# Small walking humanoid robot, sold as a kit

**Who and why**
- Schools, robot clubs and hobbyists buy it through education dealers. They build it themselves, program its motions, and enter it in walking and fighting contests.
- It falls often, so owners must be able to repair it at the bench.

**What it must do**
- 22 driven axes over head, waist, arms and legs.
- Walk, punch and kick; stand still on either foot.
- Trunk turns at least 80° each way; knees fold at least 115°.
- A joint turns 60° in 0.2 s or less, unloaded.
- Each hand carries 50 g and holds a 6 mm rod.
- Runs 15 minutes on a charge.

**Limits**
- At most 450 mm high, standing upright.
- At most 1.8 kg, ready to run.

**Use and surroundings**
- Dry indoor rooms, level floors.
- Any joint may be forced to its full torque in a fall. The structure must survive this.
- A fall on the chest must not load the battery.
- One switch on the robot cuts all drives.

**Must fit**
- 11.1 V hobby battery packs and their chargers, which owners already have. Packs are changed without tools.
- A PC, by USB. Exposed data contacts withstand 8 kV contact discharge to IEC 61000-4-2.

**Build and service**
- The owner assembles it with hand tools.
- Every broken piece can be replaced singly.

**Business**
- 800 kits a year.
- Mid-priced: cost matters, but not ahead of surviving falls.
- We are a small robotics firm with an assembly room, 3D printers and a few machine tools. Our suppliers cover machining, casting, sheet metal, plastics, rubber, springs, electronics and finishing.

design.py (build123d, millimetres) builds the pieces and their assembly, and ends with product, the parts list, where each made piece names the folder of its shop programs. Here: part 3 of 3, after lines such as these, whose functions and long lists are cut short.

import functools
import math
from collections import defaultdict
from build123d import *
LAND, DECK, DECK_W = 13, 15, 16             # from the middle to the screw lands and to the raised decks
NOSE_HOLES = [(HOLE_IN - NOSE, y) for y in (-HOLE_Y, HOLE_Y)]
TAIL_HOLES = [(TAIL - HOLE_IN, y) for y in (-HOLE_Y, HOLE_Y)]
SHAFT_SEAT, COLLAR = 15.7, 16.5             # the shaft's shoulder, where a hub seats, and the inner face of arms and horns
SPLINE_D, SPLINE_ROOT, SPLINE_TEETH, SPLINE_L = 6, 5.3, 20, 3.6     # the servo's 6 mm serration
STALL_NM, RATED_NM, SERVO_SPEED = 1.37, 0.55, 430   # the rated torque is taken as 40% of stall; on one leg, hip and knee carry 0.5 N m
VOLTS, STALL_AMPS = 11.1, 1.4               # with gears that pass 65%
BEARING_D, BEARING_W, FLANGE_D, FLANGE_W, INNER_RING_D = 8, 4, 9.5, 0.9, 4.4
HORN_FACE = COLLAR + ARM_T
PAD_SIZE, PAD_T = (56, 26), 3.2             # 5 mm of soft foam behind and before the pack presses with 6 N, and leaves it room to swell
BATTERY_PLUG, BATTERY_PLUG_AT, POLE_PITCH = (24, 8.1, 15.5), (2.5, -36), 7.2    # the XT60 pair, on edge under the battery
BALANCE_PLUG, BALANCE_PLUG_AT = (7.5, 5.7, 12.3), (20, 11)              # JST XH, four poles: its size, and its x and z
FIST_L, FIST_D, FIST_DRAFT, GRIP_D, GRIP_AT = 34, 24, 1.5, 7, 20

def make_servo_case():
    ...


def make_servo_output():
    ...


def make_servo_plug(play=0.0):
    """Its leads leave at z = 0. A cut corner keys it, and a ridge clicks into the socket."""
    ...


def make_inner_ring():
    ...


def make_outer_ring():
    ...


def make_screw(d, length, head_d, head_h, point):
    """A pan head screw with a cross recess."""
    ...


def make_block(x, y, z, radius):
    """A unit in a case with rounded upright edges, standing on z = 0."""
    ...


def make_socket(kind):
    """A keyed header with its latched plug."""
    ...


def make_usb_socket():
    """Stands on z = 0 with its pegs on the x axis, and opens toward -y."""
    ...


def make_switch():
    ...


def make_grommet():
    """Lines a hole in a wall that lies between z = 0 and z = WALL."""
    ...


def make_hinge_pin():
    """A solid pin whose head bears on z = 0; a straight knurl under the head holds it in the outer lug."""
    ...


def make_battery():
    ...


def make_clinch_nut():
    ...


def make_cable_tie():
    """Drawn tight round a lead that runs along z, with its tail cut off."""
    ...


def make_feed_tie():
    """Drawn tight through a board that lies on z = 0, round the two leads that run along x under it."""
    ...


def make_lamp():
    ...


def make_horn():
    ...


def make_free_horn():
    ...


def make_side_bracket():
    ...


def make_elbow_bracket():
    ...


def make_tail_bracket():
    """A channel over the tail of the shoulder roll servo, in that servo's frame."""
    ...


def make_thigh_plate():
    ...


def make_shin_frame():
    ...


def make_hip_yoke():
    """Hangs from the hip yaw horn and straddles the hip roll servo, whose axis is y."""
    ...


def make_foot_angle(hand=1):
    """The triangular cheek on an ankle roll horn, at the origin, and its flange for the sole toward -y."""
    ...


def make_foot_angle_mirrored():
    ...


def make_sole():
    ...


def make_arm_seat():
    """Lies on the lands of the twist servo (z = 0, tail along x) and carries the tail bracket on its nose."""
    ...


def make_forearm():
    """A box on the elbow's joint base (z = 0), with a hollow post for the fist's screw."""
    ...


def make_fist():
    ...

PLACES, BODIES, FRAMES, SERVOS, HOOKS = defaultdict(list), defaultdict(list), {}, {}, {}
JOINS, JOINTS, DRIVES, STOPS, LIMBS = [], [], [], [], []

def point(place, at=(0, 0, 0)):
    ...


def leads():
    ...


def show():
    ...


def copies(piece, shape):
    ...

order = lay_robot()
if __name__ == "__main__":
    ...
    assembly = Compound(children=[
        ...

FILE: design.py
        *copies("Horn", make_horn()),  # Horn
        *copies("Free horn", make_free_horn()),  # Free horn
        *copies("Tail bracket", make_tail_bracket()),  # Tail bracket
        *copies("Arm seat", make_arm_seat()),  # Arm seat
        *copies("Elbow bracket", make_elbow_bracket()),  # Elbow bracket
        *copies("Forearm", make_forearm()),  # Forearm
        *copies("Fist", make_fist()),  # Fist
        *copies("Hip yoke", make_hip_yoke()),  # Hip yoke
        *copies("Side bracket", make_side_bracket()),  # Side bracket

        *copies("Thigh plate", make_thigh_plate()),  # Thigh plate
        *copies("Shin frame", make_shin_frame()),  # Shin frame
        *copies("Foot angle", make_foot_angle()),  # Foot angle
        *copies("Foot angle mirrored", make_foot_angle_mirrored()),  # Foot angle mirrored
        *copies("Sole", make_sole()),  # Sole
        *copies("Servo case", make_servo_case()),  # Servo case
        *copies("Servo output", make_servo_output()),  # Servo output
        *copies("Servo plug", make_servo_plug()),  # Servo plug
        *copies("Bearing inner ring", make_inner_ring()),  # Bearing inner ring
        *copies("Bearing outer ring", make_outer_ring()),  # Bearing outer ring
        *copies("Battery", make_battery()),  # Battery
        *copies("Battery pad", make_block(*PAD_SIZE, PAD_T, 3)),  # Battery pad
        *copies("Battery plug", make_block(*BATTERY_PLUG, 0.5)),  # Battery plug
        *copies("Balance plug", make_block(*BALANCE_PLUG, 0.3)),  # Balance plug
        *copies("Hinge pin", make_hinge_pin()),  # Hinge pin
        *copies("Clinch nut", make_clinch_nut()),  # Clinch nut
        *copies("Cable tie", make_cable_tie()),  # Cable tie
        *copies("Battery lead tie", make_feed_tie()),  # Battery lead tie
        *copies("Grommet", make_grommet()),  # Grommet
        *copies("Main switch", make_switch()),  # Main switch
        *copies("Receiver", make_block(20, 13, 6, 1)),  # Receiver
        *copies("Inertial sensor", make_block(18, 13, 5, 1)),  # Inertial sensor
        *copies("Lamp", make_lamp()),  # Lamp
        *copies("Bus socket", make_socket("Bus socket")),  # Bus socket
        *copies("USB socket", make_usb_socket()),  # USB socket
        *copies("Switch socket", make_socket("Switch socket")),  # Switch socket
        *copies("Sensor socket", make_socket("Sensor socket")),  # Sensor socket
        *copies("Lamp socket", make_socket("Lamp socket")),  # Lamp socket
        *copies("Servo screw", make_screw(2, 6, 4, 1.6, 0.25)),  # Servo screw
        *copies("Seat screw", make_screw(2, 14, 4, 1.6, 0.25)),  # Seat screw
        *copies("Frame screw", make_screw(2.5, 6, 5, 2.1, 0.3)),  # Frame screw
        *copies("Shaft screw", make_screw(3, 8, 5.6, 2.4, 0.35)),  # Shaft screw
        *copies("Horn screw", make_screw(2, 6, 3.8, 1.65, 1.6)),  # Horn screw
        *copies("Cover screw", make_screw(2, 6, 3.8, 1.65, 1.6)),  # Cover screw
        *copies("Sole screw", make_screw(2.6, 8, 4.9, 2.15, 2.1)),  # Sole screw
        *copies("Base screw", make_screw(2.6, 8, 4.9, 2.15, 2.1)),  # Base screw
        *copies("Arm screw", make_screw(2.6, 10, 4.9, 2.15, 2.1)),  # Arm screw
    ])

    def made(material, finish, *names):
        return {name: {"folder": name.lower().replace(" ", "_"), "material": material, "finish": finish} for name in names}

    def tapped(d, pitch, start, end):
        return {"male": False, "d": d, "pitch": pitch, "from": start, "to": end}

    SERVO = "bus servo 41 x 21 x 30, 9 to 12.6 V, 1.37 N m and 1.4 A at stall, 270 degrees, with driver, potentiometer and two 3 A sockets"
    BATTERY = ("lithium polymer battery 11.1 V 1000 mAh 40 C, 70 x 35 x 18, with 65 mm leads and a balance lead from one end, "
               "and a protection circuit that reads its own thermistor")
    BEARING = "flanged ball bearing F693ZZ 3x8x4"
    product = {
        "name": "Biped humanoid kit robot, 22 axes",
        "yearly": 800,
        "pieces": {
            **made("aluminium 5052-H32", "aluminium", "Trunk frame", "Tail bracket", "Elbow bracket", "Hip yoke", "Side bracket", "Thigh plate",
                   "Shin frame", "Foot angle", "Foot angle mirrored"),
            **made("PA6-GF30", "black plastic", "Pelvis", "Shoulder base", "Joint base", "Drive arm", "Idler arm", "Horn", "Free horn", "Head base"),
            **made("ABS", "black plastic", "Backpack", "Backpack lid", "Forearm", "Sole"),
            **made("ABS", "#dde5ea plastic", "Chest tray", "Chest cowl", "Fist", "Arm seat"),
            **made("ABS", "white plastic", "Visor"),
            **made("FR4", "green plastic", "Controller"),
            "Servo case": {"bought": SERVO, "finish": "#26282a plastic", "material": "PA6-GF30", "grams": 38.5, "threads": [
                *[tapped(2, 0.4, (x, y, s * LAND), (x, y, s * (LAND - 7))) for x, y in NOSE_HOLES + TAIL_HOLES for s in (-1, 1)],
                tapped(3, 0.5, (0, 0, FLANGE_W - COLLAR), (0, 0, 6.5 - COLLAR))]},
            "Servo output": {"bought": SERVO, "finish": "aluminium", "material": "aluminium 7075-T6", "grams": 3,
                             "threads": [tapped(3, 0.5, (0, 0, SHAFT_SEAT + SPLINE_L - 0.1), (0, 0, HORN_FACE - 10))]},
            "Servo plug": {"bought": "JST EH 3-pole plug, 3 A, 22 AWG", "finish": "white plastic", "material": "PA6", "grams": 0.2},
            "Bearing inner ring": {"bought": BEARING, "finish": "steel", "material": "bearing steel 100Cr6", "grams": 0.25},
            "Bearing outer ring": {"bought": BEARING, "finish": "steel", "material": "bearing steel 100Cr6", "grams": 0.7},
            "Battery": {"bought": BATTERY, "finish": "#2d4f9e plastic", "grams": 84.5},
            "Balance plug": {"bought": BATTERY, "finish": "white plastic", "material": "PA6", "grams": 0.5},       # tucked under the pack
            "Battery pad": {"bought": "self-adhesive soft foam pad 56 x 26 x 5, 4 kPa at 40%", "finish": "dark grey foam", "material": "foam", "grams": 0.3},
            "Battery plug": {"bought": "XT60 in-line plug and socket, 30 A, 60 A peak", "finish": "yellow plastic", "material": "PA6", "grams": 7},
            "Hinge pin": {"bought": "solid headed hinge pin for plastics 2 h9 x 12, knurled to 2.15 for 3 mm under the head", "finish": "steel",
                          "material": "stainless steel 303", "grams": 0.3},
            "Clinch nut": {"bought": "CLINCH M2.5"},
            "Cable tie": {"bought": "cable tie 2.5 x 100", "finish": "black plastic", "material": "PA6", "grams": 0.1},
            "Battery lead tie": {"bought": "cable tie 2.5 x 100", "finish": "black plastic", "material": "PA6", "grams": 0.1},
            "Grommet": {"bought": "rubber grommet for an 8 mm hole, 5.5 mm bore", "finish": "black rubber", "material": "rubber", "grams": 0.2},
            "Main switch": {"bought": "SWITCH rocker"},
            "Receiver": {"bought": "2.4 GHz receiver module 5 V 30 mA, serial output", "finish": "#30343a plastic", "grams": 3},
            "Inertial sensor": {"bought": "six-axis inertial sensor module 5 V 5 mA, I2C", "finish": "#1f4fa0 plastic", "grams": 2},
            "Lamp": {"bought": "LED 3", "finish": "#8fe05a plastic"},
            "Bus socket": {"bought": "JST EH 3-pole header with plug, 3 A, 22 AWG", "finish": "white plastic", "material": "PA6", "grams": 0.5},
            "Switch socket": {"bought": "JST PH 2-pole header with plug, 2 A", "finish": "white plastic", "material": "PA6", "grams": 0.3},
            "USB socket": {"bought": "USB mini-B socket", "finish": "steel", "material": "brass C260", "grams": 0.8},
            "Sensor socket": {"bought": "JST PH 4-pole header with plug, 2 A", "finish": "white plastic", "material": "PA6", "grams": 0.5},
            "Lamp socket": {"bought": "JST PH 2-pole header with plug, 2 A", "finish": "white plastic", "material": "PA6", "grams": 0.3},
            # The machine screws are bought with a nylon locking patch, which their names leave out
            **{name: {"bought": size, "finish": "zinc steel"} for name, size in (
                ("Servo screw", "ISO7045 M2x6"), ("Seat screw", "ISO7045 M2x14"), ("Frame screw", "ISO7045 M2.5x6"), ("Shaft screw", "ISO7045 M3x8"),
                ("Horn screw", "TAPPING 2x6"), ("Cover screw", "TAPPING 2x6"), ("Sole screw", "TAPPING 2.6x8"),
                ("Base screw", "TAPPING 2.6x8"), ("Arm screw", "TAPPING 2.6x10"))}},
        "bodies": BODIES,
        "joins": JOINS,
        "joints": JOINTS,
        "stops": STOPS,
        "limbs": LIMBS,
        "drives": DRIVES,
        "balances": True,
        "tools": [{"on": f"Fist-{k}", "at": point(place, (0, 0, GRIP_AT)), "payload_kg": 0.05} for k, place in enumerate(PLACES["Fist"], 1)],
        # A servo takes 0.56 A at its rated torque and 1.4 A at stall: the robot takes 3.5 A walking, and 31 A if all 22 stall.
        # Battery rail, 11.1 V: battery (40 A), XT60 pair in the chest, two 14 AWG leads tied to the board before J1, 40 A fuse, and a 1.4 milliohm
        #   transistor that the main switch on J2 holds on with 1 mA. The main switch is the stop: it cuts every drive. The servos have no brakes.
        #   The pack is charged outside the robot, by its XT60 and its four-core balance lead.
        # Servo rail, 11.1 V: twelve chains of two servos at most, so 2.8 A at stall, each on a 3 A resettable fuse, 3 A plugs and flat
        #   22 AWG three-core leads (ground, supply, half-duplex data). Every servo holds its own motor driver and its potentiometer,
        #   and answers to its address on the one data wire. A tri-state buffer drives that wire through 47 ohms, to 0.2 V for a zero,
        #   and lets go of it for the replies. Left and right:
        #   J3, J9: shoulder pitch, then head (left) or waist (right). These leads cross no joint, so the buried plugs need no service.
        #   J4, J10: hip yaw, hip roll.    J5, J11: hip pitch, knee.    J6, J12: ankle pitch, ankle roll.
        #   J7, J13: arm twist, elbow.     J8, J14: shoulder roll.
        # Logic rail, 5 V, 0.07 A, from the regulator on the controller: the microcontroller and its 128 kB motion memory; the receiver on
        #   J15 (serial) and the inertial sensor on J16 (I2C), each by a flat four-core lead; the lamp on J17, by two wires.
        #   J18, on top of the backpack and clear of waist, head and arms, is the USB port by which the owner gives addresses, trims the zeros
        #   and loads motions. A TVS array at the socket clamps its two data lines.
        "cables": leads(),
        "order": order,
        "show": show(),
        "spec": {"grams": 1500, "volts": VOLTS, "run_hours": 0.25,
                 "loads": [{"joint": drive["joint"], "newton_metres": STALL_NM} for drive in DRIVES]},      # any servo may stall in a fall
    }
